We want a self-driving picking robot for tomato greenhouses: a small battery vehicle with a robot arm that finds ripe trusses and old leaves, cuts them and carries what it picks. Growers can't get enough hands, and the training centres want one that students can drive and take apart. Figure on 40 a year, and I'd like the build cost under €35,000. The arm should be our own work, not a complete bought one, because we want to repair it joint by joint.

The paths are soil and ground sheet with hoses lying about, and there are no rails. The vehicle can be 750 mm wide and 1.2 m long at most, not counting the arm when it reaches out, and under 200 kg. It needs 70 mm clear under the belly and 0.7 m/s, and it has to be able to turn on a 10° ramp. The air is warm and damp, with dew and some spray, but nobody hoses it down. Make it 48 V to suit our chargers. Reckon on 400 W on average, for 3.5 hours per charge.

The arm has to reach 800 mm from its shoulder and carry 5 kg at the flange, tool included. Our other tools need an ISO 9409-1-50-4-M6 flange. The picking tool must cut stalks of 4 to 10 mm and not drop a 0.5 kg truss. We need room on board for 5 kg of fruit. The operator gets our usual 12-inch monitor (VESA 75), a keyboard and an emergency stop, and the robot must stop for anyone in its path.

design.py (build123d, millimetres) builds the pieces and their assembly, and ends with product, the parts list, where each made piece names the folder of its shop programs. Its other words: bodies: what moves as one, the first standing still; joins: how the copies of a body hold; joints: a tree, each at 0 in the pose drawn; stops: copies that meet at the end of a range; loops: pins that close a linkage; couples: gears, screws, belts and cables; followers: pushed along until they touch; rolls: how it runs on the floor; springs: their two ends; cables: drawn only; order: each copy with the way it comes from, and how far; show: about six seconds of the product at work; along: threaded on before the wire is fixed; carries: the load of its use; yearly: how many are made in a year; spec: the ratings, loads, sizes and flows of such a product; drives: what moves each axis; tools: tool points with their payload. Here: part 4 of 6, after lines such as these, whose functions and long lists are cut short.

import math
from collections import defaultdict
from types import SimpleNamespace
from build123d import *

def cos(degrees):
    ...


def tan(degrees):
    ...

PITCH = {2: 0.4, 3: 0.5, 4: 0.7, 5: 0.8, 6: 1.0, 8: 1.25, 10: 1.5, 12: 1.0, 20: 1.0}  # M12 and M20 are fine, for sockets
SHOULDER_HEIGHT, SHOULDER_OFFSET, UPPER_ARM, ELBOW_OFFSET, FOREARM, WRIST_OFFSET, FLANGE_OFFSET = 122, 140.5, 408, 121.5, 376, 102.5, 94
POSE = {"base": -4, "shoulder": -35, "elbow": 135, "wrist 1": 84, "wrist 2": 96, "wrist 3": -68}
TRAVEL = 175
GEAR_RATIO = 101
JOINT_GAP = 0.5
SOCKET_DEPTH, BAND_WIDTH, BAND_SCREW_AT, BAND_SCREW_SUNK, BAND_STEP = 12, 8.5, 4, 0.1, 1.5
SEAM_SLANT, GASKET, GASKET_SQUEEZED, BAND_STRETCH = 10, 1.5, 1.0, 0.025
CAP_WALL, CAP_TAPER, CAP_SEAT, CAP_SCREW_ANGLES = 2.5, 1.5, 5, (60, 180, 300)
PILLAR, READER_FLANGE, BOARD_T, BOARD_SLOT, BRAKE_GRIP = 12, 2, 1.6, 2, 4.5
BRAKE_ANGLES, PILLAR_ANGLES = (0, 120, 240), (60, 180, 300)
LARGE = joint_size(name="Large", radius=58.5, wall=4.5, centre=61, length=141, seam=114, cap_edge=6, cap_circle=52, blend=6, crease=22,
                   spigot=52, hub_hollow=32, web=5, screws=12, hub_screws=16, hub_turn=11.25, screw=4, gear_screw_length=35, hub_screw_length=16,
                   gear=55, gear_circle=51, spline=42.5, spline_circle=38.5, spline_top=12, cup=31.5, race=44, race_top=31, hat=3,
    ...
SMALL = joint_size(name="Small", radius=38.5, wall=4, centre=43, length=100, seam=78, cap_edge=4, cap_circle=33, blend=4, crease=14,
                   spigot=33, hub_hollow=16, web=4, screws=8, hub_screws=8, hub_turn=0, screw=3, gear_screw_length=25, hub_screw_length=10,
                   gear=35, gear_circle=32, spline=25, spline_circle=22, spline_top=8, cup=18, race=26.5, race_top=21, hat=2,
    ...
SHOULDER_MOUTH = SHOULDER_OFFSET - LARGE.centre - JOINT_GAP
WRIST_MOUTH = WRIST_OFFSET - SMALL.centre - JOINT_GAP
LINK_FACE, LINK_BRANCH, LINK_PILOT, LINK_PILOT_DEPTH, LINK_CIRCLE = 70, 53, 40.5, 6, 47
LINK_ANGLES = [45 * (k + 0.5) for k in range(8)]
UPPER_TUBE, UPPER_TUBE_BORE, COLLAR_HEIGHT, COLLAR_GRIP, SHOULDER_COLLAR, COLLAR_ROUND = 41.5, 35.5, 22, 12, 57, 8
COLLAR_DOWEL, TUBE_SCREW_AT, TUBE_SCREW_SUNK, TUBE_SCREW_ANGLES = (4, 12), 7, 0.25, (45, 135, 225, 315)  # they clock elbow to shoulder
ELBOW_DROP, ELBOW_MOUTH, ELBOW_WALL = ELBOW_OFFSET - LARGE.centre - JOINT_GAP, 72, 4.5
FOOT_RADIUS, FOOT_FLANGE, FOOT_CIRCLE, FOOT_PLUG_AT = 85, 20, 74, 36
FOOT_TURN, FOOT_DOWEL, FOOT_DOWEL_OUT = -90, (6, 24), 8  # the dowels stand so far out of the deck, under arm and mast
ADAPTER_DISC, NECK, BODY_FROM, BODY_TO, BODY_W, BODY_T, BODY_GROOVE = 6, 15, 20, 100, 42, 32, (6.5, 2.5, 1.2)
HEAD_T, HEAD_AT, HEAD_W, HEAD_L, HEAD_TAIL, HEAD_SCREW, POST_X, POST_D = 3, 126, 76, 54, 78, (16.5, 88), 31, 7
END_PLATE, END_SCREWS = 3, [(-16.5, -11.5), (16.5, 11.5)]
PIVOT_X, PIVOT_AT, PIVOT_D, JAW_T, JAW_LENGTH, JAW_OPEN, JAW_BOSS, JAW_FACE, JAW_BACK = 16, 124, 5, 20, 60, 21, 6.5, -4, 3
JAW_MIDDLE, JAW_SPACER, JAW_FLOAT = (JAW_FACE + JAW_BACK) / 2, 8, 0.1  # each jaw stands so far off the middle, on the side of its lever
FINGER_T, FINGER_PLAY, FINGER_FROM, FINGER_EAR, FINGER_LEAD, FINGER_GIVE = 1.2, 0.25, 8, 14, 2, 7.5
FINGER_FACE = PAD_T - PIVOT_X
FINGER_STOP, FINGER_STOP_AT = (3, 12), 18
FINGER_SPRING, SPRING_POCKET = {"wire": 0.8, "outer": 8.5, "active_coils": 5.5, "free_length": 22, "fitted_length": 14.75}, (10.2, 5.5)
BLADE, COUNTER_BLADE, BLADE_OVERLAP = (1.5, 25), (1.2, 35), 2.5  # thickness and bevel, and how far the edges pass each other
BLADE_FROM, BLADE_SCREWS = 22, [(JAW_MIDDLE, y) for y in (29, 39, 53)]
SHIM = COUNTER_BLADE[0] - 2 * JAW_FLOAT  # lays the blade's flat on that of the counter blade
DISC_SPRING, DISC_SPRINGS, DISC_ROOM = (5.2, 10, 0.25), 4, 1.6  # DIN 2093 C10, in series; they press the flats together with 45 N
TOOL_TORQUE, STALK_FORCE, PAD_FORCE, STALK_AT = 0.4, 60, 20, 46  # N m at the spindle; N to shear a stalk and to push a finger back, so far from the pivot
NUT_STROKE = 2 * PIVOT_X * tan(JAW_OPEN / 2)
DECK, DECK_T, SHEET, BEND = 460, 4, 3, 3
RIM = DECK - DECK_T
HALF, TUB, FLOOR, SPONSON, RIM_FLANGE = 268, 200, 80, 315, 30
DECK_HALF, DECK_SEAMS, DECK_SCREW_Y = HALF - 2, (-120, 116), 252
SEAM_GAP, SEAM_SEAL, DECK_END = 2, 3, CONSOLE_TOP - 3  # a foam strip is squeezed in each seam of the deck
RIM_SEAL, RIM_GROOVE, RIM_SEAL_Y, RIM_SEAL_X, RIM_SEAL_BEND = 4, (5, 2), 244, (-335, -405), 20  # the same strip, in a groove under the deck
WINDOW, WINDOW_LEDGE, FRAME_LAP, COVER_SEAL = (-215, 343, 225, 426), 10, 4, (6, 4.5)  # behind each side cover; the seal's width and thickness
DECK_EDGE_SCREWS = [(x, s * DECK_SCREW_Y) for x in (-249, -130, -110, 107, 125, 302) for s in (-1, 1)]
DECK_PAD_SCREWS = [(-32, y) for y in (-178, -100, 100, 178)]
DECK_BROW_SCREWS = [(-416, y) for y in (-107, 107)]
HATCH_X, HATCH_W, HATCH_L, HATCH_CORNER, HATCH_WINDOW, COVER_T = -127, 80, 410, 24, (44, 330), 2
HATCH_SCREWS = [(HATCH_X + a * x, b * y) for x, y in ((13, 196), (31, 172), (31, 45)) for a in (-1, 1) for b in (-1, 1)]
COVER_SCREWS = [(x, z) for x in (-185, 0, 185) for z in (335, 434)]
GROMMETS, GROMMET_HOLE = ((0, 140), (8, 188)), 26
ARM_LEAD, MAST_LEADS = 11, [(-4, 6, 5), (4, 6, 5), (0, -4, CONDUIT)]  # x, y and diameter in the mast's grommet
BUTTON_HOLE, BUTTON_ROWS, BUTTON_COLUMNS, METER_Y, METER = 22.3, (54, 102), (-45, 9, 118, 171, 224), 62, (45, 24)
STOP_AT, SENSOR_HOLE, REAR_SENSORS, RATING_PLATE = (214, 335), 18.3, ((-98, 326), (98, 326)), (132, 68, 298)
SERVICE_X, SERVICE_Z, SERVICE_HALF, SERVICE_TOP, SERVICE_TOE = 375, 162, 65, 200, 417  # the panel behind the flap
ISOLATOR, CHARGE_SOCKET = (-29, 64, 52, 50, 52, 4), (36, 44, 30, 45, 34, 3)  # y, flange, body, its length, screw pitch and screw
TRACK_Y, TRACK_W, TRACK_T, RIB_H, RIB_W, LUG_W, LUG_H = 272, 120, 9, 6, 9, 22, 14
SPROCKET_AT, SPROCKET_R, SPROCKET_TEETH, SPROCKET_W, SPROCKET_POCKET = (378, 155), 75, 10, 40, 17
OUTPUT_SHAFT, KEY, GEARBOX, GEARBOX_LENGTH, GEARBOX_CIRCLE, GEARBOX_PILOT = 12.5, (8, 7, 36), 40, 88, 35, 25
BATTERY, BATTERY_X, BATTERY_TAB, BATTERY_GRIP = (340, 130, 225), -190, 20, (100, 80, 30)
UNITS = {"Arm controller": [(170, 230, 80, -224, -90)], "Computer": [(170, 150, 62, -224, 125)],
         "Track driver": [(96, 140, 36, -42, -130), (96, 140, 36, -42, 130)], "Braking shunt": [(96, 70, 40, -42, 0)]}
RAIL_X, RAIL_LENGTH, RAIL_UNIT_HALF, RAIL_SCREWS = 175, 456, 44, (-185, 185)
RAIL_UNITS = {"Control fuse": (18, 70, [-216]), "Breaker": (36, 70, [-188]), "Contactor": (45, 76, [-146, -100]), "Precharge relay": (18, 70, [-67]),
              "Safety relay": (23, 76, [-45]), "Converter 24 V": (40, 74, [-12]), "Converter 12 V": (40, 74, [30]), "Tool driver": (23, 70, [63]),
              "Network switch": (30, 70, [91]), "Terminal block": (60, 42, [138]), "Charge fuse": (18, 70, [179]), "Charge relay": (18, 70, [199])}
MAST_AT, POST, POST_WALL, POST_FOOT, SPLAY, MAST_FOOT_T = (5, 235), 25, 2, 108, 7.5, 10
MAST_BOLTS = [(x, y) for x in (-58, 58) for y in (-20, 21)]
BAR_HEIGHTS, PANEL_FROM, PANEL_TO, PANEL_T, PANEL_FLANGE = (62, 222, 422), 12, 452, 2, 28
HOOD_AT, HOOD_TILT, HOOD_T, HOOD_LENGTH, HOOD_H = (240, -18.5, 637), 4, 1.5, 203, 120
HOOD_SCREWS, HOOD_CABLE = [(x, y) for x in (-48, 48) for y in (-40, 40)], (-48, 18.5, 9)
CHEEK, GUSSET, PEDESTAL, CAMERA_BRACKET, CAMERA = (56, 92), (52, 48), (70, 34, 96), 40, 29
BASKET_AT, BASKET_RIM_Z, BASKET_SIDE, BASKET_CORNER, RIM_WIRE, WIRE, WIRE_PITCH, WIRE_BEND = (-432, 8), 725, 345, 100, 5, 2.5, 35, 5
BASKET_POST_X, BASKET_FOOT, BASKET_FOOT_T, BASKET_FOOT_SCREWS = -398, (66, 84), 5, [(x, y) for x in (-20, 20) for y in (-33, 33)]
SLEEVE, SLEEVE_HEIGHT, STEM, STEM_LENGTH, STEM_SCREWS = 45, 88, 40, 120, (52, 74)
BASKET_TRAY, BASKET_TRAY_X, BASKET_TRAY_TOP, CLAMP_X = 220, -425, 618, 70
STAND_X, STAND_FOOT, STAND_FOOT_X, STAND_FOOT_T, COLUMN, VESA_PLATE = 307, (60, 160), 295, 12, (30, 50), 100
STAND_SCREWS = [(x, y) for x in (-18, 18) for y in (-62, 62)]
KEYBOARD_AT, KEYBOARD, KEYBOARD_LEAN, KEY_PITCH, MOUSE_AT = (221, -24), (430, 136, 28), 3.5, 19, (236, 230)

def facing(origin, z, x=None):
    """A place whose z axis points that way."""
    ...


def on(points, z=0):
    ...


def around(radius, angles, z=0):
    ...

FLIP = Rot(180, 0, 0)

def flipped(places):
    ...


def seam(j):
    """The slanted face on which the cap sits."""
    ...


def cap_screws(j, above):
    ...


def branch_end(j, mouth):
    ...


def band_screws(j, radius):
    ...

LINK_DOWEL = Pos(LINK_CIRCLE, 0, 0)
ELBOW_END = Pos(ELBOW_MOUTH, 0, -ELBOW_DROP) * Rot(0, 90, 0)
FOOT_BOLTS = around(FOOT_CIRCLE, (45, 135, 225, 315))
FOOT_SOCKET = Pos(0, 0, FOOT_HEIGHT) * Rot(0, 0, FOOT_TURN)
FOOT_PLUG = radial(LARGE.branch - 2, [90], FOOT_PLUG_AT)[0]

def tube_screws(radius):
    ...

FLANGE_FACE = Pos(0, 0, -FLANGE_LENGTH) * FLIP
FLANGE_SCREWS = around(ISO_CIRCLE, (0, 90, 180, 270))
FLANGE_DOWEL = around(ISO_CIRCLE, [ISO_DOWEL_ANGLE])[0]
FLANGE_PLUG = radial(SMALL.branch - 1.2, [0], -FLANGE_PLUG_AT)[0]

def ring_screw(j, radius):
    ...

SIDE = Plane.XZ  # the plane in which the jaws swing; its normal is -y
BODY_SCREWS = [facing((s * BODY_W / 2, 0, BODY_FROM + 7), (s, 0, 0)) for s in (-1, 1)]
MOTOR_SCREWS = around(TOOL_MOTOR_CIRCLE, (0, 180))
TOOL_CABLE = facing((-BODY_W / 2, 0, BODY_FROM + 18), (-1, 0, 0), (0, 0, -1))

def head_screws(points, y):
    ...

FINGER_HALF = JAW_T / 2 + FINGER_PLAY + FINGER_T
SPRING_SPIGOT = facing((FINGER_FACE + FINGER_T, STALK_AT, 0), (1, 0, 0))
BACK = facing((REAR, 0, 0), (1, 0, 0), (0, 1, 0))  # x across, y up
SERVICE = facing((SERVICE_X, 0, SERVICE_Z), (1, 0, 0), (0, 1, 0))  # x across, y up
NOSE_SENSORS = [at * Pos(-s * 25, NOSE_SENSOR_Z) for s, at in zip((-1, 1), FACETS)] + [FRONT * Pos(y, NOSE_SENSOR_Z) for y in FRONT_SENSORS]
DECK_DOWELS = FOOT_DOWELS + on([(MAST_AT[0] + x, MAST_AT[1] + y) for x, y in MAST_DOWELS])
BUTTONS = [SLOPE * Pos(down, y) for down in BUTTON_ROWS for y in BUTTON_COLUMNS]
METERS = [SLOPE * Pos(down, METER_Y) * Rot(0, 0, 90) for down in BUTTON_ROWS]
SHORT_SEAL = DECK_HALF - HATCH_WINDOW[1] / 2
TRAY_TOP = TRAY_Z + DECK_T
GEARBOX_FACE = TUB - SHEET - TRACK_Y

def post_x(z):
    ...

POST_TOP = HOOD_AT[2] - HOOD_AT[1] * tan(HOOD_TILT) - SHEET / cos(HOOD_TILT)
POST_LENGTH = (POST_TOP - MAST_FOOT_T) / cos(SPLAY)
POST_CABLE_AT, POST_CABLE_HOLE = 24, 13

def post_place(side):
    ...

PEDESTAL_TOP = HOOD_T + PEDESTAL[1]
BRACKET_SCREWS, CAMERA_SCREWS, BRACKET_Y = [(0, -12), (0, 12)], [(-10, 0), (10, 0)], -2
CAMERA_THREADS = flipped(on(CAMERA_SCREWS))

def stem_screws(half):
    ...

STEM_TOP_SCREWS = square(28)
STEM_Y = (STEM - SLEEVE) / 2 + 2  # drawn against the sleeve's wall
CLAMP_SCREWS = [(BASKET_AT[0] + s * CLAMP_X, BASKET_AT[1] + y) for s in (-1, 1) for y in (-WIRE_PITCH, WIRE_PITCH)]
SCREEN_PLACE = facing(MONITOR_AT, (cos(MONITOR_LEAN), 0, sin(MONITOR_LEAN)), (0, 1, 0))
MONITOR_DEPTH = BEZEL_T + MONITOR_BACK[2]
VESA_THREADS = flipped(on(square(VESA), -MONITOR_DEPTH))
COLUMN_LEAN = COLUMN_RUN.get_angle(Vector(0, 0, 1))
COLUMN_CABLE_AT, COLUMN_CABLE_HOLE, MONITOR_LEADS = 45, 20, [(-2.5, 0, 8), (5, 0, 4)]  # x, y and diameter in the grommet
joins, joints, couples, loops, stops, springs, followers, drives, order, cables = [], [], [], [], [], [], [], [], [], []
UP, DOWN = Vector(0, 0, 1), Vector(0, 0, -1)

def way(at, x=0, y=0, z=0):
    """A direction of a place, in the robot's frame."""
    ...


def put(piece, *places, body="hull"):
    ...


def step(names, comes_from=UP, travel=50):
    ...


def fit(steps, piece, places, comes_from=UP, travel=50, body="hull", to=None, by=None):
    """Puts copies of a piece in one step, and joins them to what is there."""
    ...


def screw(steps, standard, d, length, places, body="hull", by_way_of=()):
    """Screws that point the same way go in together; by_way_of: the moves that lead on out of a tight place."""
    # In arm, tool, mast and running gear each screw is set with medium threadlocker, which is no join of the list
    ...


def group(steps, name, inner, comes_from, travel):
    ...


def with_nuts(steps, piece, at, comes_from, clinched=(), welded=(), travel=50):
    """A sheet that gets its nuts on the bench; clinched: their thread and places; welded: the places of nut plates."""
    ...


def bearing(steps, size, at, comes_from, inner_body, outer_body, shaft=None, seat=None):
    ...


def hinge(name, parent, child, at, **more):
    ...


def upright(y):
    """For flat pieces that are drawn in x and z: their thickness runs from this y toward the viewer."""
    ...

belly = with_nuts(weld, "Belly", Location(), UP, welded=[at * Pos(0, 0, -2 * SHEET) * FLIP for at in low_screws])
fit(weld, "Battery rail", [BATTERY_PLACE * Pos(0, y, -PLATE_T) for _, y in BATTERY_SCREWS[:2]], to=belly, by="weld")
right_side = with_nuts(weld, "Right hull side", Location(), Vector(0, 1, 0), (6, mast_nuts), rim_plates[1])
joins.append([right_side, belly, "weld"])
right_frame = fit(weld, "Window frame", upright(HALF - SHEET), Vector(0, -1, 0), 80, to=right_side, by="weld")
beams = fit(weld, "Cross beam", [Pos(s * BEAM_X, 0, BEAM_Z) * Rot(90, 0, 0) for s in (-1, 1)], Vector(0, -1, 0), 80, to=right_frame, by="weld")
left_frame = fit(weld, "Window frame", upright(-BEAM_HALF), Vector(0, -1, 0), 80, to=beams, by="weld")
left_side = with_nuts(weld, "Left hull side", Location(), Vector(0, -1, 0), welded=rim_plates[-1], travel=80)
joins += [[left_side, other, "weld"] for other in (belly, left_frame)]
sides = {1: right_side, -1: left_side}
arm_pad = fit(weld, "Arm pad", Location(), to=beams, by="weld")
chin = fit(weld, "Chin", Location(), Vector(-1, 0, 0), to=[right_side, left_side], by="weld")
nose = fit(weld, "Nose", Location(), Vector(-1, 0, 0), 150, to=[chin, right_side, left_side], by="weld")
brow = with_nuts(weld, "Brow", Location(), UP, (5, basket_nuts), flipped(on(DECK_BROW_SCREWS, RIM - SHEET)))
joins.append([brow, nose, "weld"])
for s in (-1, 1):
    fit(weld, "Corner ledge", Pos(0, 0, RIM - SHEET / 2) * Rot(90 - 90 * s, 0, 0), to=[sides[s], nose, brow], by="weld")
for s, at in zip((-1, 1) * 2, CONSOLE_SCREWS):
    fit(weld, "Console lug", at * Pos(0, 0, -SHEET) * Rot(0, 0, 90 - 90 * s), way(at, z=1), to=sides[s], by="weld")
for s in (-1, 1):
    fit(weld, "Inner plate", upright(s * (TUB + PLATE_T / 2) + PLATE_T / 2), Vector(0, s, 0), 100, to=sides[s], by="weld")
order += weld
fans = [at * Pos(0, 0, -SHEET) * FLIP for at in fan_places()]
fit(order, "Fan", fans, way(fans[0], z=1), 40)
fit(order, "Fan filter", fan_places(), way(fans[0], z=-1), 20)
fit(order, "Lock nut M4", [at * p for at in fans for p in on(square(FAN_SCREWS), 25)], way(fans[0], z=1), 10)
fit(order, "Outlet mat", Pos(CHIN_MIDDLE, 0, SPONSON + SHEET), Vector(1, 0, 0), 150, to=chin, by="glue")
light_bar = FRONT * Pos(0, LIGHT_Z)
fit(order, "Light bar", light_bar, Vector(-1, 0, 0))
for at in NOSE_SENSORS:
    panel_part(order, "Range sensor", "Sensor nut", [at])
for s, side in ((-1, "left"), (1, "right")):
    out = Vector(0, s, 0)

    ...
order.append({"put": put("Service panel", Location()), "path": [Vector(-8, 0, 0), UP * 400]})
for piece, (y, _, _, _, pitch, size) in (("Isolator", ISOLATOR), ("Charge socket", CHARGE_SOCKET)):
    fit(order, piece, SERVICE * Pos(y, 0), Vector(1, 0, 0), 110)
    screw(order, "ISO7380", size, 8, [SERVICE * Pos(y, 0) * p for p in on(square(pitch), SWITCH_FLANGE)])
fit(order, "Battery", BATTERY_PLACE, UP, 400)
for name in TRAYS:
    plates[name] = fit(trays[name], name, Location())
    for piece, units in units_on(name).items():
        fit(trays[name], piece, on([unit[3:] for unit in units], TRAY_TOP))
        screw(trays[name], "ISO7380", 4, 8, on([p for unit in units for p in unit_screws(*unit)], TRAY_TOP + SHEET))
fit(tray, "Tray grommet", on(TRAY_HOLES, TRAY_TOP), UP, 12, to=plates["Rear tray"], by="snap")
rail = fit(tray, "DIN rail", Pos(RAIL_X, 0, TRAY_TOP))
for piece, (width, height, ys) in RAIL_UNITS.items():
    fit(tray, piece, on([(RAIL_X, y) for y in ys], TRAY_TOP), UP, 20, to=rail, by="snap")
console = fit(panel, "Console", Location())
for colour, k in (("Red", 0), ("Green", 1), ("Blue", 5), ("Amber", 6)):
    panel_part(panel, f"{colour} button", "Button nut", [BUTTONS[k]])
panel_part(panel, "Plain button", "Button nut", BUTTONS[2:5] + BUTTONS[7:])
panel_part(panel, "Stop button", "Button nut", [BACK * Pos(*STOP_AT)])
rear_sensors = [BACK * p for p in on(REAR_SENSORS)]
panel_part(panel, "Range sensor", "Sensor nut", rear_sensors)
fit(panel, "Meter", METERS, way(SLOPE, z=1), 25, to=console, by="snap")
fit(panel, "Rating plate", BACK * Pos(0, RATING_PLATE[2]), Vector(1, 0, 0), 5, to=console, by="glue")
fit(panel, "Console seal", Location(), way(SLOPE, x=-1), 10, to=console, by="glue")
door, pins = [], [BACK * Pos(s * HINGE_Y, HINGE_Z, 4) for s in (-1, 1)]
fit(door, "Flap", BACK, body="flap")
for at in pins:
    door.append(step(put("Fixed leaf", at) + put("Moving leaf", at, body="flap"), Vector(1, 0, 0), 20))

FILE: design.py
hinge("flap", "hull", "flap", pins[0] * Rot(0, -90, 0), range=[0, 174], holds_by=["Fixed leaf-1", "Moving leaf-1"])  # shut or open, by friction
for s in (-1, 1):
    cover = upright(s * (HALF + COVER_T / 2) + COVER_T / 2)
    seal = upright(s * (HALF - SHEET + COVER_SEAL[1] / 2) + COVER_SEAL[1] / 2)
    fit(order, "Cover seal", seal, Vector(0, s, 0), 20, to=right_frame if s > 0 else left_frame, by="glue")
    fit(order, "Side cover", cover, Vector(0, s, 0), 20)
    screw(order, "ISO7380", 3, 6, [facing((x, s * (HALF + COVER_T), z), (0, s, 0)) for x, z in COVER_SCREWS])

# Deck
fit(order, "Foot dowel", [Pos(0, 0, DECK + FOOT_DOWEL_OUT - FOOT_DOWEL[1]) * p for p in DECK_DOWELS], UP, 20, to=arm_pad, by="press")
fit(order, "Front rim seal", Location(), UP, 10, to=[right_side, brow, left_side], by="glue")
for piece in ("Middle rim seal", "Rear rim seal"):
    for s in (1, -1):
        fit(order, piece, Pos(0, (s - 1) * RIM_SEAL_Y), UP, 10, to=sides[s], by="glue")
front_deck = fit(order, "Front deck", Location())
fit(order, "Short deck seal", on([(DECK_SEAMS[0] - SEAM_GAP / 2, s * (DECK_HALF - SHORT_SEAL / 2)) for s in (-1, 1)]), UP, 10, to=front_deck, by="glue")
middle_deck = fit(order, "Middle deck", Location())
fit(order, "Deck seal", Pos(DECK_SEAMS[1] - SEAM_GAP / 2, 0), UP, 10, to=middle_deck, by="glue")
rear_deck = with_nuts(order, "Rear deck", Location(), UP, (5, flipped(on([(STAND_FOOT_X + x, y) for x, y in STAND_SCREWS], RIM))))
screw(order, "ISO10642", 4, 12, on(DECK_EDGE_SCREWS + DECK_PAD_SCREWS + DECK_BROW_SCREWS, DECK))
fit(order, "Hatch gasket", Pos(0, 0, DECK + (GASKET_SQUEEZED - GASKET) / 2))
fit(order, "Hatch", Pos(0, 0, DECK + GASKET_SQUEEZED))
screw(order, "ISO7380", 3, 8, on(HATCH_SCREWS, DECK + GASKET_SQUEEZED + COVER_T))
for piece, at in zip(("Arm lead grommet", "Mast lead grommet"), on(GROMMETS, DECK)):
    fit(order, piece, at, UP, 12, to=middle_deck, by="snap")

# Arm. Each joint has two frames on its axis: that of its housing, and that of its hub.
SOCKET = Pos(0, 0, JOINT_GAP)
foot = Pos(0, 0, DECK)

foot_socket = foot * FOOT_SOCKET
hub_1 = foot_socket * SOCKET
joint_1 = hub_1 * Rot(0, 0, POSE["base"])
hub_2 = joint_1 * branch_end(LARGE, SHOULDER_MOUTH) * SOCKET
joint_2 = hub_2 * Rot(0, 0, 180 + POSE["shoulder"])
joint_3 = joint_2 * Pos(UPPER_ARM, 0, 0) * Rot(0, 0, 180)
hub_3 = joint_3 * Rot(0, 0, 180 + POSE["elbow"])
elbow = hub_3 * SOCKET.inverse()
joint_4 = elbow * Pos(FOREARM, 0, SMALL.centre - ELBOW_DROP) * Rot(0, 180, 0)
hub_4 = joint_4 * Rot(0, 0, 180 + POSE["wrist 1"])
joint_5 = hub_4 * SOCKET.inverse() * branch_end(SMALL, WRIST_MOUTH).inverse()
hub_5 = joint_5 * Rot(0, 0, 180 + POSE["wrist 2"])
joint_6 = hub_5 * SOCKET.inverse() * branch_end(SMALL, WRIST_MOUTH).inverse()
hub_6 = joint_6 * Rot(0, 0, POSE["wrist 3"])
flange = hub_6 * SOCKET.inverse()
tool = flange * FLANGE_FACE
MODULES = [("base", LARGE, "Shoulder housing", joint_1, hub_1, "shoulder link", "hull"),
           ("shoulder", LARGE, "Link housing", joint_2, hub_2, "upper arm", "shoulder link"),
           ("elbow", LARGE, "Link housing", joint_3, hub_3, "upper arm", "forearm"),
           ("wrist 1", SMALL, "Wrist housing", joint_4, hub_4, "forearm", "wrist link"),
           ("wrist 2", SMALL, "Wrist housing", joint_5, hub_5, "wrist link", "hand link"),
           ("wrist 3", SMALL, "Wrist housing", joint_6, hub_6, "hand link", "flange")]
HOUSING_MOVES = ("base", "shoulder")
# The lead in each joint's tube: its clamps, its cores, and whether its plus is soldered behind the board's fuse
BUS_LEADS = {"base": ("Large", LARGE.core, False), "shoulder": ("Large", LARGE.core, False), "elbow": ("Elbow", SMALL.core, True),
             "wrist 1": ("Small", SMALL.core, False), "wrist 2": ("Small", SMALL.core, False), "wrist 3": ("Small", SMALL.core, True)}


def twisted(name, at, share=1):
    """A housing's frame, turned as far as the lead is at this share of the tube; it is straight in the middle of the joint's range."""
    return at * Rot(0, 0, share * (-POSE[name] if name in HOUSING_MOVES else POSE[name]))


def module(name, j, shell, at, hub_at, case, output):
    """The steps that build one joint on the bench, all but its cap; case and output are the bodies of its housing and its hub.
    It comes apart again by its screws and the tube's nut: hub and gear at the front, tube, encoders and brake at the rear."""
    rear, front, rotor = way(at, z=1), way(at, z=-1), f"{name} rotor"
    size, tube_size = (6805, 6702) if j is LARGE else (6803, 6700)
    steps, motor, spindle, shroud, nave, core = [], [], [], [], [], []

    def piece(word):
        return f"{j.name} {word}"

    shaft = fit(spindle, piece("rotor shaft"), at, body=rotor)
    magnets = fit(spindle, piece("rotor"), at, rear, 70, rotor, shaft, "glue")
    bearing(spindle, size, at * Pos(0, 0, j.front_bearing), front, rotor, case, shaft)
    can = fit(shroud, piece("motor can"), at, body=case)
    stator = fit(shroud, piece("stator"), at, front, 60, case, can, "glue")
    plate = fit(motor, piece("adapter plate"), at, body=case)
    fit(motor, piece("shaft seal"), at * Pos(0, 0, j.shaft_seal_to) * FLIP, rear, 20, case, plate, "press")
    fit(motor, piece("wave spring"), at * Pos(0, 0, j.spring), rear, 20, case)
    group(motor, rotor, spindle, rear, 50)
    group(motor, f"{name} can", shroud, rear, 100)
    bearing(motor, f"F{size}", at * Pos(0, 0, j.rear_bearing), rear, rotor, case, shaft)
    fit(motor, piece("circlip"), at * Pos(0, 0, j.bearing_to), rear, 30, rotor, shaft, "snap")
    fit(motor, piece("bearing plate"), at * Pos(0, 0, j.bearing_to), rear, 30, case)
    gear = [put(piece(word), place, body=body)[0] for word, place, body in (("wave generator", at, rotor), ("flexspline", at, case), ("output outer race", at, case),
                                                                            ("circular spline", hub_at, output), ("output inner race", hub_at, output))]
    wave, flex, _, spline, _ = gear
    motor.append(step(gear, front, 45))
    joins.append([wave, shaft, "press"])
    motor.append(step(put(piece("brake body"), at, body=case) + put(piece("brake disc"), at, body=rotor), rear, 30))
    screw(motor, "ISO4762", 3, 12, [at * p for p in around(j.brake_circle, BRAKE_ANGLES, j.brake_from + BRAKE_GRIP)], case)
    fit(motor, piece("motor encoder ring"), at, rear, 30, rotor)
    screw(motor, "ISO4026", 2, 5, [at * ring_screw(j, j.flat + 5)], rotor, [way(at, y=-20)])
    barrel = fit(steps, shell, at, body=case)
    group(steps, f"{name} drive", motor, front, j.length)
    screw(steps, "ISO4762", j.screw, j.gear_screw_length, [at * p for p in flipped(around(j.gear_circle, j.screw_angles, j.race_from))], case)
    fit(steps, piece("hub seal"), at * Pos(0, 0, j.hub_seal_at), front, 20, case, barrel, "press")
    hub = fit(nave, piece("hub"), hub_at, body=output)
    fit(nave, piece("nose seal"), hub_at * Pos(0, 0, j.pocket), rear, 20, output, hub, "press")
    group(steps, f"{name} hub", nave, front, 20)
    screw(steps, "ISO4762", j.screw, j.hub_screw_length, [hub_at * p for p in flipped(around(j.spline_circle, j.hub_angles, -j.web))], output)
    tube = fit(core, piece("cable tube"), hub_at, body=output)
    fit(core, piece("output encoder ring"), hub_at, rear, 30, output, tube, "glue")
    bearing(core, tube_size, hub_at * Pos(0, 0, j.reader_head), rear, output, case, tube)
    group(steps, f"{name} tube", core, rear, j.length + 10)
    fit(steps, piece("tube nut"), hub_at * Pos(0, 0, j.hub_floor) * FLIP, front, 15, output)
    fit(steps, piece("encoder reader"), at, rear, 30, case)
    fit(steps, "Board pillar", [at * p for p in around(j.brake_circle, PILLAR_ANGLES, j.brake_to + READER_FLANGE)], rear, 20, case)
    board = fit(steps, piece("drive board"), at * Pos(0, 0, j.board), rear, 20, case)
    screw(steps, "ISO7380", 3, 6, [at * p for p in around(j.brake_circle, PILLAR_ANGLES, j.board + BOARD_T)], case)
    # The tube's lead comes with its keyed plug on; its bare end goes in from the front and is soldered to the board, so no plug passes the tube
    lead = BUS_LEADS[name][0]
    fit(steps, f"{lead} bus grommet", at * Pos(0, 0, j.board), rear, 10, case, board, "snap")
    fit(steps, f"{lead} bus bush", twisted(name, at) * Pos(0, 0, j.tube_from), front, 15, output, tube, "press")

    housing_moves = name in HOUSING_MOVES
    # The range is the joint's own; the controller keeps the arm off itself, hull, mast and basket, and within its conduit's slack
    hinge(name, *((output, case) if housing_moves else (case, output)), at, range=[-TRAVEL - POSE[name], TRAVEL - POSE[name]])
    hinge(rotor, case, rotor, at)
    couples.append({"follows": rotor, "drive": name, "ratio": -GEAR_RATIO if housing_moves else GEAR_RATIO,
                    "between": [wave, flex if housing_moves else spline], "unit": True})
    # Rated and peak are the gear's limits for mean and for repeated torque, which the motor reaches at 70 % efficiency
    drives.append({"joint": name, "by": [stator, magnets], "brake": True,
                   **({"rated": 140, "peak": 200, "speed": 150} if j is LARGE else {"rated": 14, "peak": 35, "speed": 180})})
    return steps


def lock(j, mouth, body, steps=order):
    """Radial screws in a socket, and the band over them."""
    screw(steps, "ISO10642", 3, 10, [mouth * p for p in band_screws(j, j.lip - BAND_SCREW_SUNK)], body)
    # The band waits on the link beside the seam, and is stretched over the screws
    steps.append({"put": put(f"{j.name} seam band", mouth, body=body), "in_place": "opened"})


def add_module(k, comes_from, steps=order):
    group(steps, f"{MODULES[k][0]} module", module(*MODULES[k]), comes_from, 40)


def close(k):
    """A cap goes on once the bus lead from its branch is drawn up beside the motor can and plugged into its board."""
    _, j, _, at, _, case, _ = MODULES[k]
    fit(order, f"{j.name} cap gasket", at * seam(j) * Pos(0, 0, (GASKET_SQUEEZED - GASKET) / 2), way(at, z=1), 30, case)
    fit(order, f"{j.name} cap", at, way(at, z=1), 45, case)
    screw(order, "ISO4762", 3, 12, [at * p for p in cap_screws(j, GASKET_SQUEEZED + CAP_SEAT)], case, [way(at, z=60)])


def add_collar(steps, piece, face, barrel):
    """Before the tube is there, so that a straight driver reaches its screws."""
    fit(steps, "Collar dowel", face * LINK_DOWEL * Pos(0, 0, -COLLAR_DOWEL[1] / 2), way(face, z=1), 12, "upper arm", barrel, "press")
    name = fit(steps, piece, face, way(face, z=1), 20, "upper arm")
    screw(steps, "ISO4762", 5, 20, [face * p for p in around(LINK_CIRCLE, LINK_ANGLES, COLLAR_GRIP)], "upper arm")
    return name


fit(order, "Arm foot", foot)
screw(order, "ISO4762", 8, 35, [foot * Pos(0, 0, FOOT_FLANGE) * p for p in FOOT_BOLTS])
fit(order, "Foot plug", foot * FOOT_PLUG, Vector(0, 1, 0), 12)
# Base and shoulder are locked together on the bench, where their seam is free all round
link, faces = [], [at * branch_end(LARGE, LINK_FACE) for at in (joint_2, joint_3)]
add_module(0, UP, link)
add_module(1, way(joint_2, z=1), link)
lock(LARGE, hub_2 * SOCKET.inverse(), "shoulder link", link)
shoulder_collar = add_collar(link, "Shoulder collar", faces[0], "Link housing-1")
group(order, "base and shoulder", link, UP, 40)
lock(LARGE, foot_socket, "hull")
close(0)
upper_tube = fit(order, "Upper tube", joint_2 * branch_end(LARGE, UPPER_ARM / 2), way(faces[0], z=1), 40, "upper arm", shoulder_collar, "glue")
screw(order, "ISO10642", 4, 25, [faces[0] * p for p in tube_screws(SHOULDER_COLLAR)], "upper arm")
link = module(*MODULES[2])
joins.append([add_collar(link, "Elbow collar", faces[1], "Link housing-2"), upper_tube, "glue"])
group(order, "elbow module", link, way(faces[0], z=1), 40)
screw(order, "ISO10642", 4, 20, [faces[1] * p for p in tube_screws(LINK_BRANCH)], "upper arm")
close(1)
link = []
bend = fit(link, "Elbow", elbow, body="forearm")
fit(link, "Forearm tube", elbow * ELBOW_END, way(elbow, x=1), 25, "forearm", bend, "glue")
lock(SMALL, elbow * ELBOW_END, "forearm", link)
group(order, "elbow with tube", link, way(elbow, z=-1), 20)
lock(LARGE, elbow, "forearm")
add_module(3, way(elbow, x=1))
lock(SMALL, joint_4 * branch_end(SMALL, WRIST_MOUTH), "forearm")
close(2)
add_module(4, way(joint_4, z=-1))
lock(SMALL, hub_4 * SOCKET.inverse(), "wrist link")
close(3)
add_module(5, way(joint_5, z=-1))
lock(SMALL, hub_5 * SOCKET.inverse(), "hand link")
close(4)
link = []
tool_flange = fit(link, "Tool flange", flange, body="flange")
fit(link, "Flange socket", flange * FLANGE_PLUG, way(flange, x=1), 10, "flange")
group(order, "flange with socket", link, way(tool, z=1), 20)
lock(SMALL, flange, "flange")
close(5)

# Tool
ahead, top = way(tool, z=1), way(tool, y=1)
pinned = []
adapter = fit(pinned, "Tool adapter", tool, body="flange")
fit(pinned, "Adapter dowel", tool * FLANGE_DOWEL * Pos(0, 0, -6.5), -ahead, 12, "flange", adapter, "press")
group(order, "adapter", pinned, ahead, 15)
screw(order, "ISO4762", 6, 16, [tool * Pos(0, 0, ADAPTER_DISC) * p for p in FLANGE_SCREWS], "flange")
hand, linkage = [], []
fit(hand, "Tool body", tool, body="flange")
tool_motor = put("Tool motor", tool, body="flange") + put("Tool spindle", tool, body="spindle")
hand.append(step(tool_motor, -ahead, 100))
screw(hand, "ISO4762", 2, 6, [tool * Pos(0, 0, BODY_TO - 2.2) * p for p in MOTOR_SCREWS], "flange")
fit(hand, "End plate", tool, -ahead, 10, "flange")
screw(hand, "ISO10642", 3, 8, [tool * p for p in flipped(on(END_SCREWS, BODY_FROM - END_PLATE))], "flange")
nut_at = tool * Pos(0, 0, PIVOT_AT + NUT_STROKE / 2)
nut = fit(linkage, "Drive nut", nut_at, body="nut")
fit(linkage, "Nut pin", nut_at * Pos(0, -15, 0) * Rot(-90, 0, 0), top, 35, "nut", nut, "press")
group(hand, "nut", linkage, ahead, 15)
flat = [tool * Rot(0, 0, turn) * SIDE.location for turn in (0, 180)]
under = fit(hand, "Head plate", flat[0] * Pos(0, 0, BODY_T / 2), -top, 10, "flange")
screw(hand, "ISO10642", 3, 8, [tool * p for p in head_screws([HEAD_SCREW], -BODY_T / 2 - HEAD_T)], "flange")
pivots = [flat[0] * Pos(s * PIVOT_X, PIVOT_AT) for s in (1, -1)]
for k, (word, at) in enumerate(zip(("Blade", "Anvil"), flat)):
    name, finger, low = f"{word.lower()} jaw", f"{word.lower()} finger", 1 - 2 * k  # low: the side of the blades, along the jaw's z
    pivot, inner, padded = at * Pos(PIVOT_X, PIVOT_AT), [], []
    at = pivot * Pos(0, 0, JAW_FLOAT) * Rot(0, 0, -JAW_OPEN)
    leading, closing = at * Rot(0, 0, FINGER_LEAD), way(at, x=-1)
    channel = fit(padded, f"{word} finger", leading, body=finger)
    fit(padded, "Clinch nut M3", leading * SPRING_SPIGOT, way(leading, x=1), 5, finger, channel, "press")  # centres the spring
    fit(padded, "Jaw pad", leading * Pos(FINGER_FACE, 0, 0) * Rot(0, -90, 0), closing, 10, finger, channel, "glue")
    jaw = fit(inner, "Jaw", at, body=name)
    seat = at * facing((JAW_FACE + SPRING_POCKET[1], (Rot(0, 0, FINGER_LEAD) * SPRING_SPIGOT).position.Y, 0), (-1, 0, 0))
    coil = fit(inner, "Finger spring", seat, closing, 10, name)
    group(inner, finger, padded, closing, 30)
    pin = fit(inner, "Finger stop", at * facing((JAW_MIDDLE, FINGER_STOP_AT, -low * (FINGER_HALF + 0.5)), (0, 0, low)), top, 15, name, jaw, "press")
    if k == 0:
        fit(inner, "Blade shim", at * Pos(0, 0, JAW_T / 2), -top, 10, name)
        fit(inner, "Blade", at * Pos(0, 0, JAW_T / 2 + SHIM), -top, 10, name)
        screw(inner, "ISO7380", 3, 8, [at * p for p in on(BLADE_SCREWS, JAW_T / 2 + SHIM + BLADE[0])], name)
        fit(inner, "Spring spacer", at * Pos(0, 0, JAW_T / 2), -top, 10, "flange")
        fit(inner, "Disc springs", pivot * Pos(0, 0, BODY_T / 2 - DISC_ROOM), -top, 10, "flange")
    else:
        fit(inner, "Counter blade", at * Pos(0, 0, -JAW_T / 2 - COUNTER_BLADE[0]), -top, 10, name)
        screw(inner, "ISO7380", 3, 6, [at * p for p in flipped(on(BLADE_SCREWS, -JAW_T / 2 - COUNTER_BLADE[0]))], name)
        fit(inner, "Jaw spacer", pivot * Pos(0, 0, -BODY_T / 2), -top, 10, "flange")
    fit(inner, "Jaw spacer", pivot * facing((0, 0, -low * BODY_T / 2), (0, 0, low)), top, 10, "flange")
    group(hand, name, inner, way(at * Rot(0, 0, JAW_OPEN / 2), x=1), 12)
    hinge(name, "flange", name, pivot, range=[0, JAW_OPEN])
    hinge(finger, name, finger, pivot, range=[-FINGER_LEAD - FINGER_GIVE, 0])
    stops += [{"joint": finger, "at": end, "between": [channel, pin]} for end in joints[-1]["range"]]
    stops.append({"joint": name, "at": 0, "between": [jaw, f"Head post-{2 - k}"]})
    springs.append({"copy": coil, "from": [name, seat.position], "to": [finger, (seat * Pos(0, 0, FINGER_SPRING["fitted_length"])).position]})
    followers.append({"joint": finger, "between": [f"Jaw pad-{k + 1}", f"Jaw pad-{2 - k}"], "toward": 1})
    loops.append({"between": [name, "nut"], "type": "slot", "at": nut_at.position, "axis": top, "along": way(at * Rot(0, 0, JAW_OPEN / 2), x=1)})
fit(hand, "Head post", [flat[0] * Pos(s * POST_X, HEAD_AT) for s in (-1, 1)], top, 40, "flange")
screw(hand, "ISO10642", 3, 8, [tool * p for p in head_screws([(POST_X, HEAD_AT)], -BODY_T / 2 - HEAD_T)], "flange")
over = fit(hand, "Head plate", flat[1] * Pos(0, 0, BODY_T / 2), top, 10, "flange")
screw(hand, "ISO10642", 3, 8, [tool * p for p in head_screws([HEAD_SCREW, (POST_X, HEAD_AT)], BODY_T / 2 + HEAD_T)], "flange")
fit(hand, "Pivot pin", [at * Pos(0, 0, -20) for at in pivots], top, 42, "flange", [under, over], "press")
group(order, "tool", hand, ahead, 20)
screw(order, "ISO10642", 4, 16, [tool * p for p in BODY_SCREWS], "flange")
fit(order, "Tool gland", tool * TOOL_CABLE, way(tool * TOOL_CABLE, z=1), 8, "flange")
hinge("spindle", "flange", "spindle", tool, range=[0, 360 * NUT_STROKE / PITCH[6]])
# The controller homes slowly on the open stop by the motor's current, and ends each stroke just short of the stops by its encoder
joints.append({"name": "nut", "type": "slide", "on": "flange", "moves": "nut", "at": nut_at.position, "axis": ahead, "range": [-NUT_STROKE, 0]})
stops.append({"joint": "nut", "at": -NUT_STROKE, "between": [nut, "Tool body-1"]})
couples.append({"follows": "nut", "drive": "spindle", "ratio": -PITCH[6] / 360, "between": [nut, tool_motor[1]]})
drives.append({"joint": "spindle", "by": tool_motor, "rated": TOOL_TORQUE, "peak": 0.7, "speed": 1800})

# Mast: welded in a jig, then bolted through the deck
mast, frame = Pos(*MAST_AT, DECK), []
mast_foot = fit(frame, "Mast foot", mast)
posts = {-1: fit(frame, "Front post", mast * post_place(-1), to=mast_foot, by="weld"),
         1: fit(frame, "Rear post", mast * post_place(1), to=mast_foot, by="weld")}
bars = [fit(frame, f"{level} mast bar", mast * Pos(0, 0, z) * Rot(0, -90, 0), Vector(0, -1, 0), 40, to=list(posts.values()), by="weld")
        for level, z in zip(("Low", "Middle", "Top"), BAR_HEIGHTS)]
fit(frame, "Mast panel", mast * upright(POST / 2), Vector(0, 1, 0), 40, to=[*posts.values(), *bars], by="weld")
seats = {}
hoods = {s: mast * Pos(s * HOOD_AT[0], *HOOD_AT[1:]) * Rot(HOOD_TILT, 0, 0) for s in (-1, 1)}
for s, at in hoods.items():
    outer_face = mast * post_place(s) * Pos(s * POST / 2, 0, POST_LENGTH + POST / 2 * tan(SPLAY))
    cheek = fit(frame, "Cheek", outer_face * Pos(min(s, 0) * SHEET, 0, 0) * Plane.YZ.location, way(outer_face, x=s), 20, to=posts[s], by="weld")
    seat = seats[s] = fit(frame, "Hood seat", at, to=[posts[s], cheek], by="weld")
    corner = mast * Pos(s * (post_x(POST_TOP - 0.1) + (POST / 2 + SHEET) / cos(SPLAY)), 0, POST_TOP - SHEET / 2 * tan(HOOD_TILT))
    fit(frame, "Gusset", corner * Rot(0, 0, 90 - 90 * s) * Plane.XZ.location, Vector(s, 0, -1).normalized(), 20, to=[cheek, seat], by="weld")
group(order, "mast", frame, UP, 20)
screw(order, "ISO4762", 6, 25, [mast * p for p in on(MAST_BOLTS, MAST_FOOT_T)])
camera_places = {}
for s, at in hoods.items():
    inward = mast * post_place(s) * facing((-s * POST / 2, 0, POST_CABLE_AT), (-s, 0, 0))
    fit(order, "Post grommet", inward, way(inward, z=1), 8, to=posts[s], by="snap")
    shell, eye, hand_of = [], [], at * Rot(0, 0, 90 - 90 * s)
    floor = fit(shell, "Hood floor", hand_of)
    roof = fit(shell, "Hood roof", hand_of, way(at, z=1), 130, to=floor, by="weld")
    back = at * Pos(0, (HOOD_LENGTH - HOOD_T) / 2, 0) * Rot(0, 0, 90 - 90 * s) * Plane.XZ.location
    fit(shell, "Hood back", back, way(at, y=1), 10, to=[floor, roof], by="weld")
    group(order, f"hood {s + 2}", shell, way(at, z=1), 20)
    bracket = at * Pos(0, BRACKET_Y, PEDESTAL_TOP + CAMERA_BRACKET / 2)
    camera_places[s] = bracket * Pos(0, 0, CAMERA_BRACKET / 2)
    fit(eye, "Camera bracket", bracket * Rot(90, 0, 0))
    fit(eye, "Camera", camera_places[s], way(at, z=1), 10)
    screw(eye, "ISO7380", 3, 6, [camera_places[s] * Pos(0, 0, -3) * p for p in CAMERA_THREADS])
    with_nuts(eye, "Pedestal", at, way(at, z=-1), (4, [at * p for p in on(HOOD_SCREWS, HOOD_T + 2)]))
    screw(eye, "ISO7380", 3, 6, [at * Pos(x, BRACKET_Y + y, PEDESTAL_TOP - 2) * FLIP for x, y in BRACKET_SCREWS])
    group(order, f"camera {s + 2}", eye, way(at, y=-1), 160)
    for side in (-1, 1):
        screw(order, "ISO4762", 4, 12, [at * Pos(x, y, -SHEET) * FLIP for x, y in HOOD_SCREWS if side * y > 0], by_way_of=[Vector(0, side * 200, 0)])
    bush = put("Hood grommet", at * Pos(s * HOOD_CABLE[0], HOOD_CABLE[1], HOOD_T + 2))
    order.append({"put": bush, "path": [way(at, z=20), way(at, y=-160)]})
    joins.append([bush[0], seats[s], "snap"])

# Basket: each wire is resistance-welded under the rim at both ends
stand, post = [], Pos(BASKET_POST_X, 0, DECK)
basket_foot = fit(stand, "Basket foot", post)
fit(stand, "Basket sleeve", post, to=basket_foot, by="weld")
group(order, "basket post", stand, UP, 20)
screw(order, "ISO7380", 5, 16, [post * p for p in on(BASKET_FOOT_SCREWS, BASKET_FOOT_T)])
stem = []
fit(stem, "Basket stem", post * Pos(0, STEM_Y, 0))
fit(stem, "Slot nut", post * Pos(0, STEM_Y, 0), DOWN, 60)
group(order, "basket stem", stem, UP, 60)
screw(order, "ISO7380", 6, 12, [post * p for p in stem_screws(SLEEVE / 2)])
fit(order, "Basket tray", Pos(0, 0, BASKET_TRAY_TOP))
screw(order, "ISO10642", 4, 10, on([(BASKET_POST_X + x, STEM_Y + y) for x, y in STEM_TOP_SCREWS], BASKET_TRAY_TOP))
mesh, basket = [], Pos(*BASKET_AT, BASKET_RIM_Z)
rim = fit(mesh, "Basket rim", basket)
for layer, turn in (("Upper", 0), ("Lower", 90)):
    for length, ks in (("long", (-2.5, -1.5, -0.5, 0.5, 1.5, 2.5)), ("short", (-3.5, 3.5))):
        fit(mesh, f"{layer} {length} wire", [basket * Rot(0, 0, turn) * Pos(0, k * WIRE_PITCH) for k in ks], DOWN, 110, to=rim, by="weld")
group(order, "basket", mesh, UP, 20)
clamp_z = BASKET_TRAY_TOP + 2 * WIRE
fit(order, "Basket clamp", [Pos(BASKET_AT[0] + s * CLAMP_X, BASKET_AT[1], clamp_z) for s in (-1, 1)], UP, 110)
screw(order, "ISO4762", 4, 12, on(CLAMP_SCREWS, clamp_z + SHEET))

# Monitor, keyboard and mouse
stand, stand_place = [], Pos(STAND_FOOT_X, 0, DECK)
column = Pos(STAND_X, 0, DECK + STAND_FOOT_T) * Rot(0, COLUMN_LEAN, 0)
stand_foot = fit(stand, "Stand foot", stand_place)
stand_column = fit(stand, "Stand column", column, to=stand_foot, by="weld")
fit(stand, "VESA plate", SCREEN_PLACE * Pos(0, 0, -MONITOR_DEPTH), way(SCREEN_PLACE, z=1), 20, to=stand_column, by="weld")
group(order, "stand", stand, UP, 20)
screw(order, "ISO10642", 5, 20, [stand_place * p for p in on(STAND_SCREWS, STAND_FOOT_T)])
fit(order, "Stand grommet", column * facing((0, -COLUMN[1] / 2, COLUMN_CABLE_AT), (0, -1, 0), (1, 0, 0)), Vector(0, -1, 0), 8, to=stand_column, by="snap")
order.append(step(put("Monitor", SCREEN_PLACE) + put("Screen", SCREEN_PLACE), way(SCREEN_PLACE, z=1), 20))
for s, pair in ((-1, VESA_THREADS[:2]), (1, VESA_THREADS[2:])):
    screw(order, "ISO7380", 4, 8, [SCREEN_PLACE * Pos(0, 0, -SHEET) * p for p in pair], by_way_of=[Vector(0, s * 200, 0)])
fit(order, "Keyboard", Pos(*KEYBOARD_AT, DECK), UP, 40, to=rear_deck, by="rests")
fit(order, "Mouse", Pos(*MOUSE_AT, DECK), UP, 40, to=rear_deck, by="rests")

# Ties that hold the tool's conduit to the arm: the tie, its body, the link it is tied to, and the tie's place with x toward the conduit
TIES = [("Upper arm tie", "upper arm", "Upper tube-1", joint_2 * branch_end(LARGE, 126) * Rot(0, 0, -85)),
        ("Forearm tie", "forearm", "Forearm tube-1", elbow * ELBOW_END * Pos(0, 0, 20) * Rot(0, 0, -15)),
        ("Flange tie", "flange", tool_flange, flange * Pos(0, 0, -33) * Rot(0, 0, 180))]
for piece, body, link, at in TIES:
    names = put(piece, at, body=body)
    order.append({"put": names, "in_place": "tied"})
    joins.append([names[0], link, "tie"])


# ---------------------------------------------------------------- cables
#
# Rails
#   48 V, 80 A   battery (100 A fuse) > lockable isolator behind the flap > breaker > both contactors in series > fused terminal block;
#                the return goes straight to the block
#   precharge    the safety relay closes the first contactor and starts the precharge relay, which fills the bus (3 mF) through 3.3 ohm: 16 A,
#                for 40 ms. The second contactor's coil is fed only through that relay's monitor, which closes within 3 V of the battery,
#                so its contacts make 60 A at most. It then reports to the tool driver; after 0.5 s without that, it opens the resistor
#   24 V, 5 A    converter, fed from the breaker through the 10 A control fuse, so that it stays on at a stop
#   12 V, 10 A   converter, fed in the same way; the green button latches both converters on and off by their remote inputs
#   charging     socket > charge relay > 40 A charge fuse > breaker; the socket is dead until the plug's pilot closes the relay
# Loads; tracks and arm are never run together, so the 48 V rail carries 60 A and the converters' 5 A at most
#   track motors, 2 x 18 A, 30 A peak     track drivers, on 48 V; a power cable, and a cable for brake and encoder, to each motor
#   track brakes, 2 x 0.6 A               brake outputs of the track drivers, on 24 V; held down at a stop, the amber button frees them for pushing
#   arm, 36 A with all six at rated load  arm controller, on 48 V, which plans each move within 40 A > foot plug > plus and minus
#                                         of 3.3 mm2 and CAN pair from board to board, up to the elbow
#   wrists, 10.3 A at peak                15 A fuse on the elbow's board > cores of 1.5 mm2, three 5 A contacts a pole, boards laid out for 15 A
#   flange socket, 2 A                    2 A fuse on the board of wrist 3
#   joint motors, brakes and encoders     the drive board of their joint, by three phase wires, a brake lead and an encoder lead
#   braking energy                        shunt, on the terminal block
#   tool motor, 1 A, with its encoder     tool driver, on 24 V, through the conduit that is tied to the arm
#   range sensors, work light, the rest   inputs and outputs of the tool driver, by a lead each; anything within 0.6 m in the lane stops the tracks
#     of the buttons
#   fans, 2 x 0.1 A                       24 V converter
#   meters, 2 x 5 mA                      control fuse, ahead of the contactors, so that they read at a stop and on the charger; the charge meter
#                                         shows what the battery's own board counts at its shunt, by a CAN lead; a second takes it to the tool driver
#   cameras, 2 x 3 W                      network switch, on 12 V, by Ethernet inside the posts
#   computer 5 A, monitor 1.3 A           12 V converter; Ethernet to the switch, CAN to the track drivers and the tool driver
# Stop circuit
#   in     two channels through the stop button and the charge relay's breaking contacts, so that nothing moves on the charger
#   out    the first contactor; the precharge relay, and through it the second contactor; the tool driver's motor supply; and the
#          safe-torque-off inputs of the track drivers and the arm controller, which set all eight brakes at once
#   reset  by the blue button alone, in series with the mirror contacts of both contactors, so that a welded one bars the restart

RED, DARK, GREY, BLUE = "red rubber", "black rubber", "grey rubber", "blue rubber"


def point(body, at, x=0, y=0, z=0, bend=0):
    return body, (at * Pos(x, y, z)).position, bend


def cable(d, finish, *corners, bend=0):
    """Runs straight from corner to corner, and round each; a bare x, y, z lies on the hull."""
    corners = [c if isinstance(c[0], str) else ("hull", Vector(c), 0) for c in corners]
    legs = [b[1] - a[1] for a, b in zip(corners, corners[1:])]
    stations = [(corners[0][0], corners[0][1], legs[0].normalized())]
    for k, (body, at, own) in enumerate(corners[1:-1]):
        come, go = legs[k], legs[k + 1]
        room = min(come.length / (2 if k else 1), go.length / (2 if k < len(legs) - 2 else 1))
        back = min(max(own, bend, 3.2 * d) * tan(come.get_angle(go) / 2), room)
        stations += [(body, at - come.normalized() * back, come.normalized()), (body, at + go.normalized() * back, go.normalized())]
    stations.append((corners[-1][0], corners[-1][1], legs[-1].normalized()))
    through = [s for s, after in zip(stations, stations[1:]) if (after[1] - s[1]).length > 0.3] + stations[-1:]
    cables.append({"d": d, "finish": finish, "through": through})


def terminal(unit, side, y=0, z=18, copy=0):
    """On the front (-1) or the rear (1) of a unit on the rail."""
    return RAIL_X + side * RAIL_UNIT_HALF, RAIL_UNITS[unit][2][copy] + y, TRAY_TOP + z

def port(unit, y=0, z=18, copy=0):
    """On the rear of a unit on the tray."""
    length, _, _, x, middle = UNITS[unit][copy]
    return x + length / 2, middle + y, TRAY_TOP + z


def link_up(d, finish, a, b, lane):
    """Along x to a lane, across, and along x again."""
    cable(d, finish, a, (lane, *a[1:]), (lane, *b[1:]), b)


# Supply; a dark cable to a driver, the shunt or the arm controller holds both plus and minus
BATTERY_REAR = BATTERY_X + BATTERY[1] / 2
stud = SERVICE * Pos(ISOLATOR[0], 0, -ISOLATOR[3])
cable(8, RED, (BATTERY_REAR, ISOLATOR[0], SERVICE_Z - 12), point("hull", stud, y=-12))
for finish, lead, y, end in ((RED, [point("hull", stud, y=12), point("hull", stud, y=12, z=-205)], -160, terminal("Breaker", -1)),
                             (DARK, [(BATTERY_REAR, 150, 240)], 160, terminal("Terminal block", -1, 22))):
    cable(8, finish, *lead, (66, y, 240), (66, y, end[2]), end)
link_up(5, RED, terminal("Breaker", 1, 4, 8), terminal("Charge fuse", 1, 0, 8), 284)
link_up(5, RED, terminal("Charge fuse", -1, -3), terminal("Charge relay", -1, 3), 104)
for d, finish, start, x, y, z in ((5, RED, terminal("Charge relay", 1, -3), 312, 6, 0), (5, DARK, terminal("Terminal block", 1, 26, 8), 312, -6, 0),
                                  (3, GREY, terminal("Charge relay", 1, 4, 26), 320, 0, 8)):
    pin = SERVICE * Pos(CHARGE_SOCKET[0] + y, z, -CHARGE_SOCKET[3])
    cable(d, finish, start, (x, *start[1:]), (x, start[1] - 20, 270), (x - 12, pin.position.Y, 240), point("hull", pin, z=x - 12 - pin.position.X), point("hull", pin))
for side, lane in ((-1, 112), (1, 232)):
    link_up(3, RED, terminal("Contactor", side, 14, 26, 1), terminal("Precharge relay", side, 0, 26), lane)
link_up(3, DARK, terminal("Precharge relay", 1, 0, 5), terminal("Terminal block", 1, -8, 5), 256)
link_up(8, RED, terminal("Breaker", 1, -8), terminal("Contactor", 1), 248)
link_up(8, RED, terminal("Contactor", -1, -5), terminal("Contactor", -1, 5, copy=1), 102)
link_up(8, RED, terminal("Contactor", 1, copy=1), terminal("Terminal block", 1, -20), 275)
link_up(3, RED, terminal("Breaker", 1, 8, 30), terminal("Control fuse", 1, 0, 30), 236)
for k, unit in enumerate(("Converter 24 V", "Converter 12 V")):
    link_up(3, RED, terminal("Control fuse", 1, 6 * k - 3, 38), terminal(unit, 1, -8, 32), 254 + 5 * k)
    link_up(3, DARK, terminal("Terminal block", 1, 6 * k, 10), terminal(unit, 1, 8, 10), 240 - 5 * k)
link_up(8, DARK, terminal("Terminal block", -1, 8), port("Track driver", -35, copy=1), 100)
link_up(8, DARK, terminal("Terminal block", -1, -4), port("Track driver", 35), 88)
link_up(6, DARK, terminal("Terminal block", -1, -14, 10), port("Braking shunt", 0, 10), 40)
feed, controller = terminal("Terminal block", -1, -24), port("Arm controller", 40, 58)
cable(ARM_LEAD, DARK, feed, (95, *feed[1:]), (60, 60, controller[2]), (30, *controller[1:]), controller)
for a, b, lane in ((terminal("Converter 24 V", -1, 10), terminal("Tool driver", -1, -6), 116),
                   (terminal("Converter 24 V", -1, -10), terminal("Safety relay", -1, 5), 116),
                   (terminal("Converter 12 V", -1, 10, 30), terminal("Network switch", -1, -10, 30), 110),
                   (terminal("Converter 12 V", -1, 0, 42), port("Computer", -60, 46), 22)):
    link_up(4, GREY, a, b, lane)

# Stop circuit, console, sensors, light and fans
stop, relay = BACK * Pos(*STOP_AT), terminal("Safety relay", 1, 0, 30)
cable(5, "yellow rubber", point("hull", stop, z=-45), point("hull", stop, z=-110), (300, *relay[1:]), relay)
link_up(4, GREY, terminal("Safety relay", -1, -6, 32), terminal("Contactor", -1, 0, 32), 116)  # first coil, and the loop of the mirror contacts
link_up(3, GREY, terminal("Contactor", -1, 10, 40), terminal("Contactor", -1, -10, 40, 1), 116)  # from mirror contact to mirror contact
link_up(3, GREY, terminal("Safety relay", -1, -6, 38), terminal("Precharge relay", -1, -5, 38), 116)  # starts the precharge
link_up(3, GREY, terminal("Precharge relay", 1, -4, 34), terminal("Contactor", 1, 0, 34, 1), 232)  # second coil, through the voltage monitor
link_up(2.5, GREY, terminal("Precharge relay", 1, 4, 15), terminal("Tool driver", 1, 0, 15), 248)  # bus ready
link_up(3, GREY, terminal("Safety relay", -1, 4, 38), terminal("Tool driver", -1, -6, 36), 104)
link_up(3, "yellow rubber", terminal("Safety relay", 1, 7, 40), terminal("Charge relay", 1, -3, 38), 244)
for k, s in enumerate((-1, 1)):  # safe torque off, 24 V for the brake, and its release
    link_up(4, "yellow rubber", terminal("Safety relay", -1, s * 7, 24), port("Track driver", -s * 46, 12, k), 76 + 6 * k)
start, end = terminal("Safety relay", -1, 0, 42), port("Arm controller", 20, 70)
cable(4, "yellow rubber", start, (95, *start[1:]), (45, *end[1:]), end)
link_up(2.5, GREY, terminal("Converter 24 V", 1, 14, 24), terminal("Converter 12 V", 1, -14, 24), 229)
OWN_INPUTS = {1: terminal("Converter 24 V", 1, 0, 40), 5: terminal("Safety relay", 1, -7, 38), 6: terminal("Safety relay", 1, 7, 22)}  # green, blue and amber
for k, (at, depth) in enumerate([(at, 34) for at in BUTTONS] + [(at, 28) for at in rear_sensors]):
    end = OWN_INPUTS.get(k, terminal("Tool driver", 1, 4 * (k % 4) - 6, 26 + 4 * (k // 4)))
    cable(2.5, GREY, point("hull", at, z=-depth), point("hull", at, z=-depth - 22), (290, *end[1:]), end)
for k, at in enumerate(METERS):
    for x, finish, end in ((-8, RED, terminal("Control fuse", 1, 8 * k - 4, 34)), (8, DARK, terminal("Terminal block", 1, 12 + 4 * k))):
        cable(2.5, finish, point("hull", at, x, 0, -20), point("hull", at, x, 0, -42), (290, *end[1:]), end)
cable(4, BLUE, (BATTERY_REAR, METER_Y, 290), (320, METER_Y, 290), point("hull", METERS[1], z=-42), point("hull", METERS[1], z=-20))
end = terminal("Tool driver", -1, 2, 14)
cable(4, BLUE, (BATTERY_REAR, 14, 290), (64, 14, 290), (64, 14, end[2] + 8), (96, *end[1:]), end)
for k, (at, depth) in enumerate([(at, 28) for at in NOSE_SENSORS] + [(light_bar, 0)]):
    layer, row = divmod(k, 3)
    start, lane = terminal("Tool driver", -1, 5 * row - 2, 22 + 5 * layer), (33 + 4.5 * row, TRAY_TOP + 50 + 5 * layer)
    cable(4, GREY, start, (100, *start[1:]), (50, *lane), (-340, *lane), point("hull", at, z=-depth - 30), point("hull", at, z=-depth))
for s, at in zip((-1, 1), fans):
    for k, finish in enumerate((RED, DARK)):
        start, low = terminal("Converter 24 V", -1, s * (2 + 3 * k), 10), 270 + 3 * k
        cable(2, finish, start, (60, *start[1:]), (60, start[1], low), (-90, s * 182, low), (-265, s * 182, low), point("hull", at, 3 * k, 0, 35),
              point("hull", at, 3 * k, 0, 25))

# Data
link_up(5, BLUE, terminal("Network switch", -1, 0, 40), port("Computer", 30, 48), 24)
start, end = terminal("Network switch", -1, -8, 38), port("Arm controller", 70, 66)
cable(5, BLUE, start, (90, *start[1:]), (40, *end[1:]), end)
link_up(4, GREY, terminal("Tool driver", -1, 8, 40), port("Computer", -10, 54), 30)
cable(4, GREY, terminal("Tool driver", -1, 8, 10), port("Track driver", -62, 10, 1))
link_up(4, GREY, port("Track driver", -55, 22, 1), port("Track driver", 55, 22), 24)

# Track motors
for k, s in enumerate((-1, 1)):
    for d, y, along, radius in ((9, 8, 120, GEARBOX), (5, 22, 170, GEARBOX - 4)):
        start = port("Track driver", s * y, copy=k)
        x, middle = SPROCKET_AT[0] - GEARBOX - along, s * (TRACK_Y + GEARBOX_FACE - GEARBOX_LENGTH)
        cable(d, DARK, start, (52, *start[1:]), (52, start[1], 268), (x, middle, 268), (x, middle, SPROCKET_AT[1] + radius))
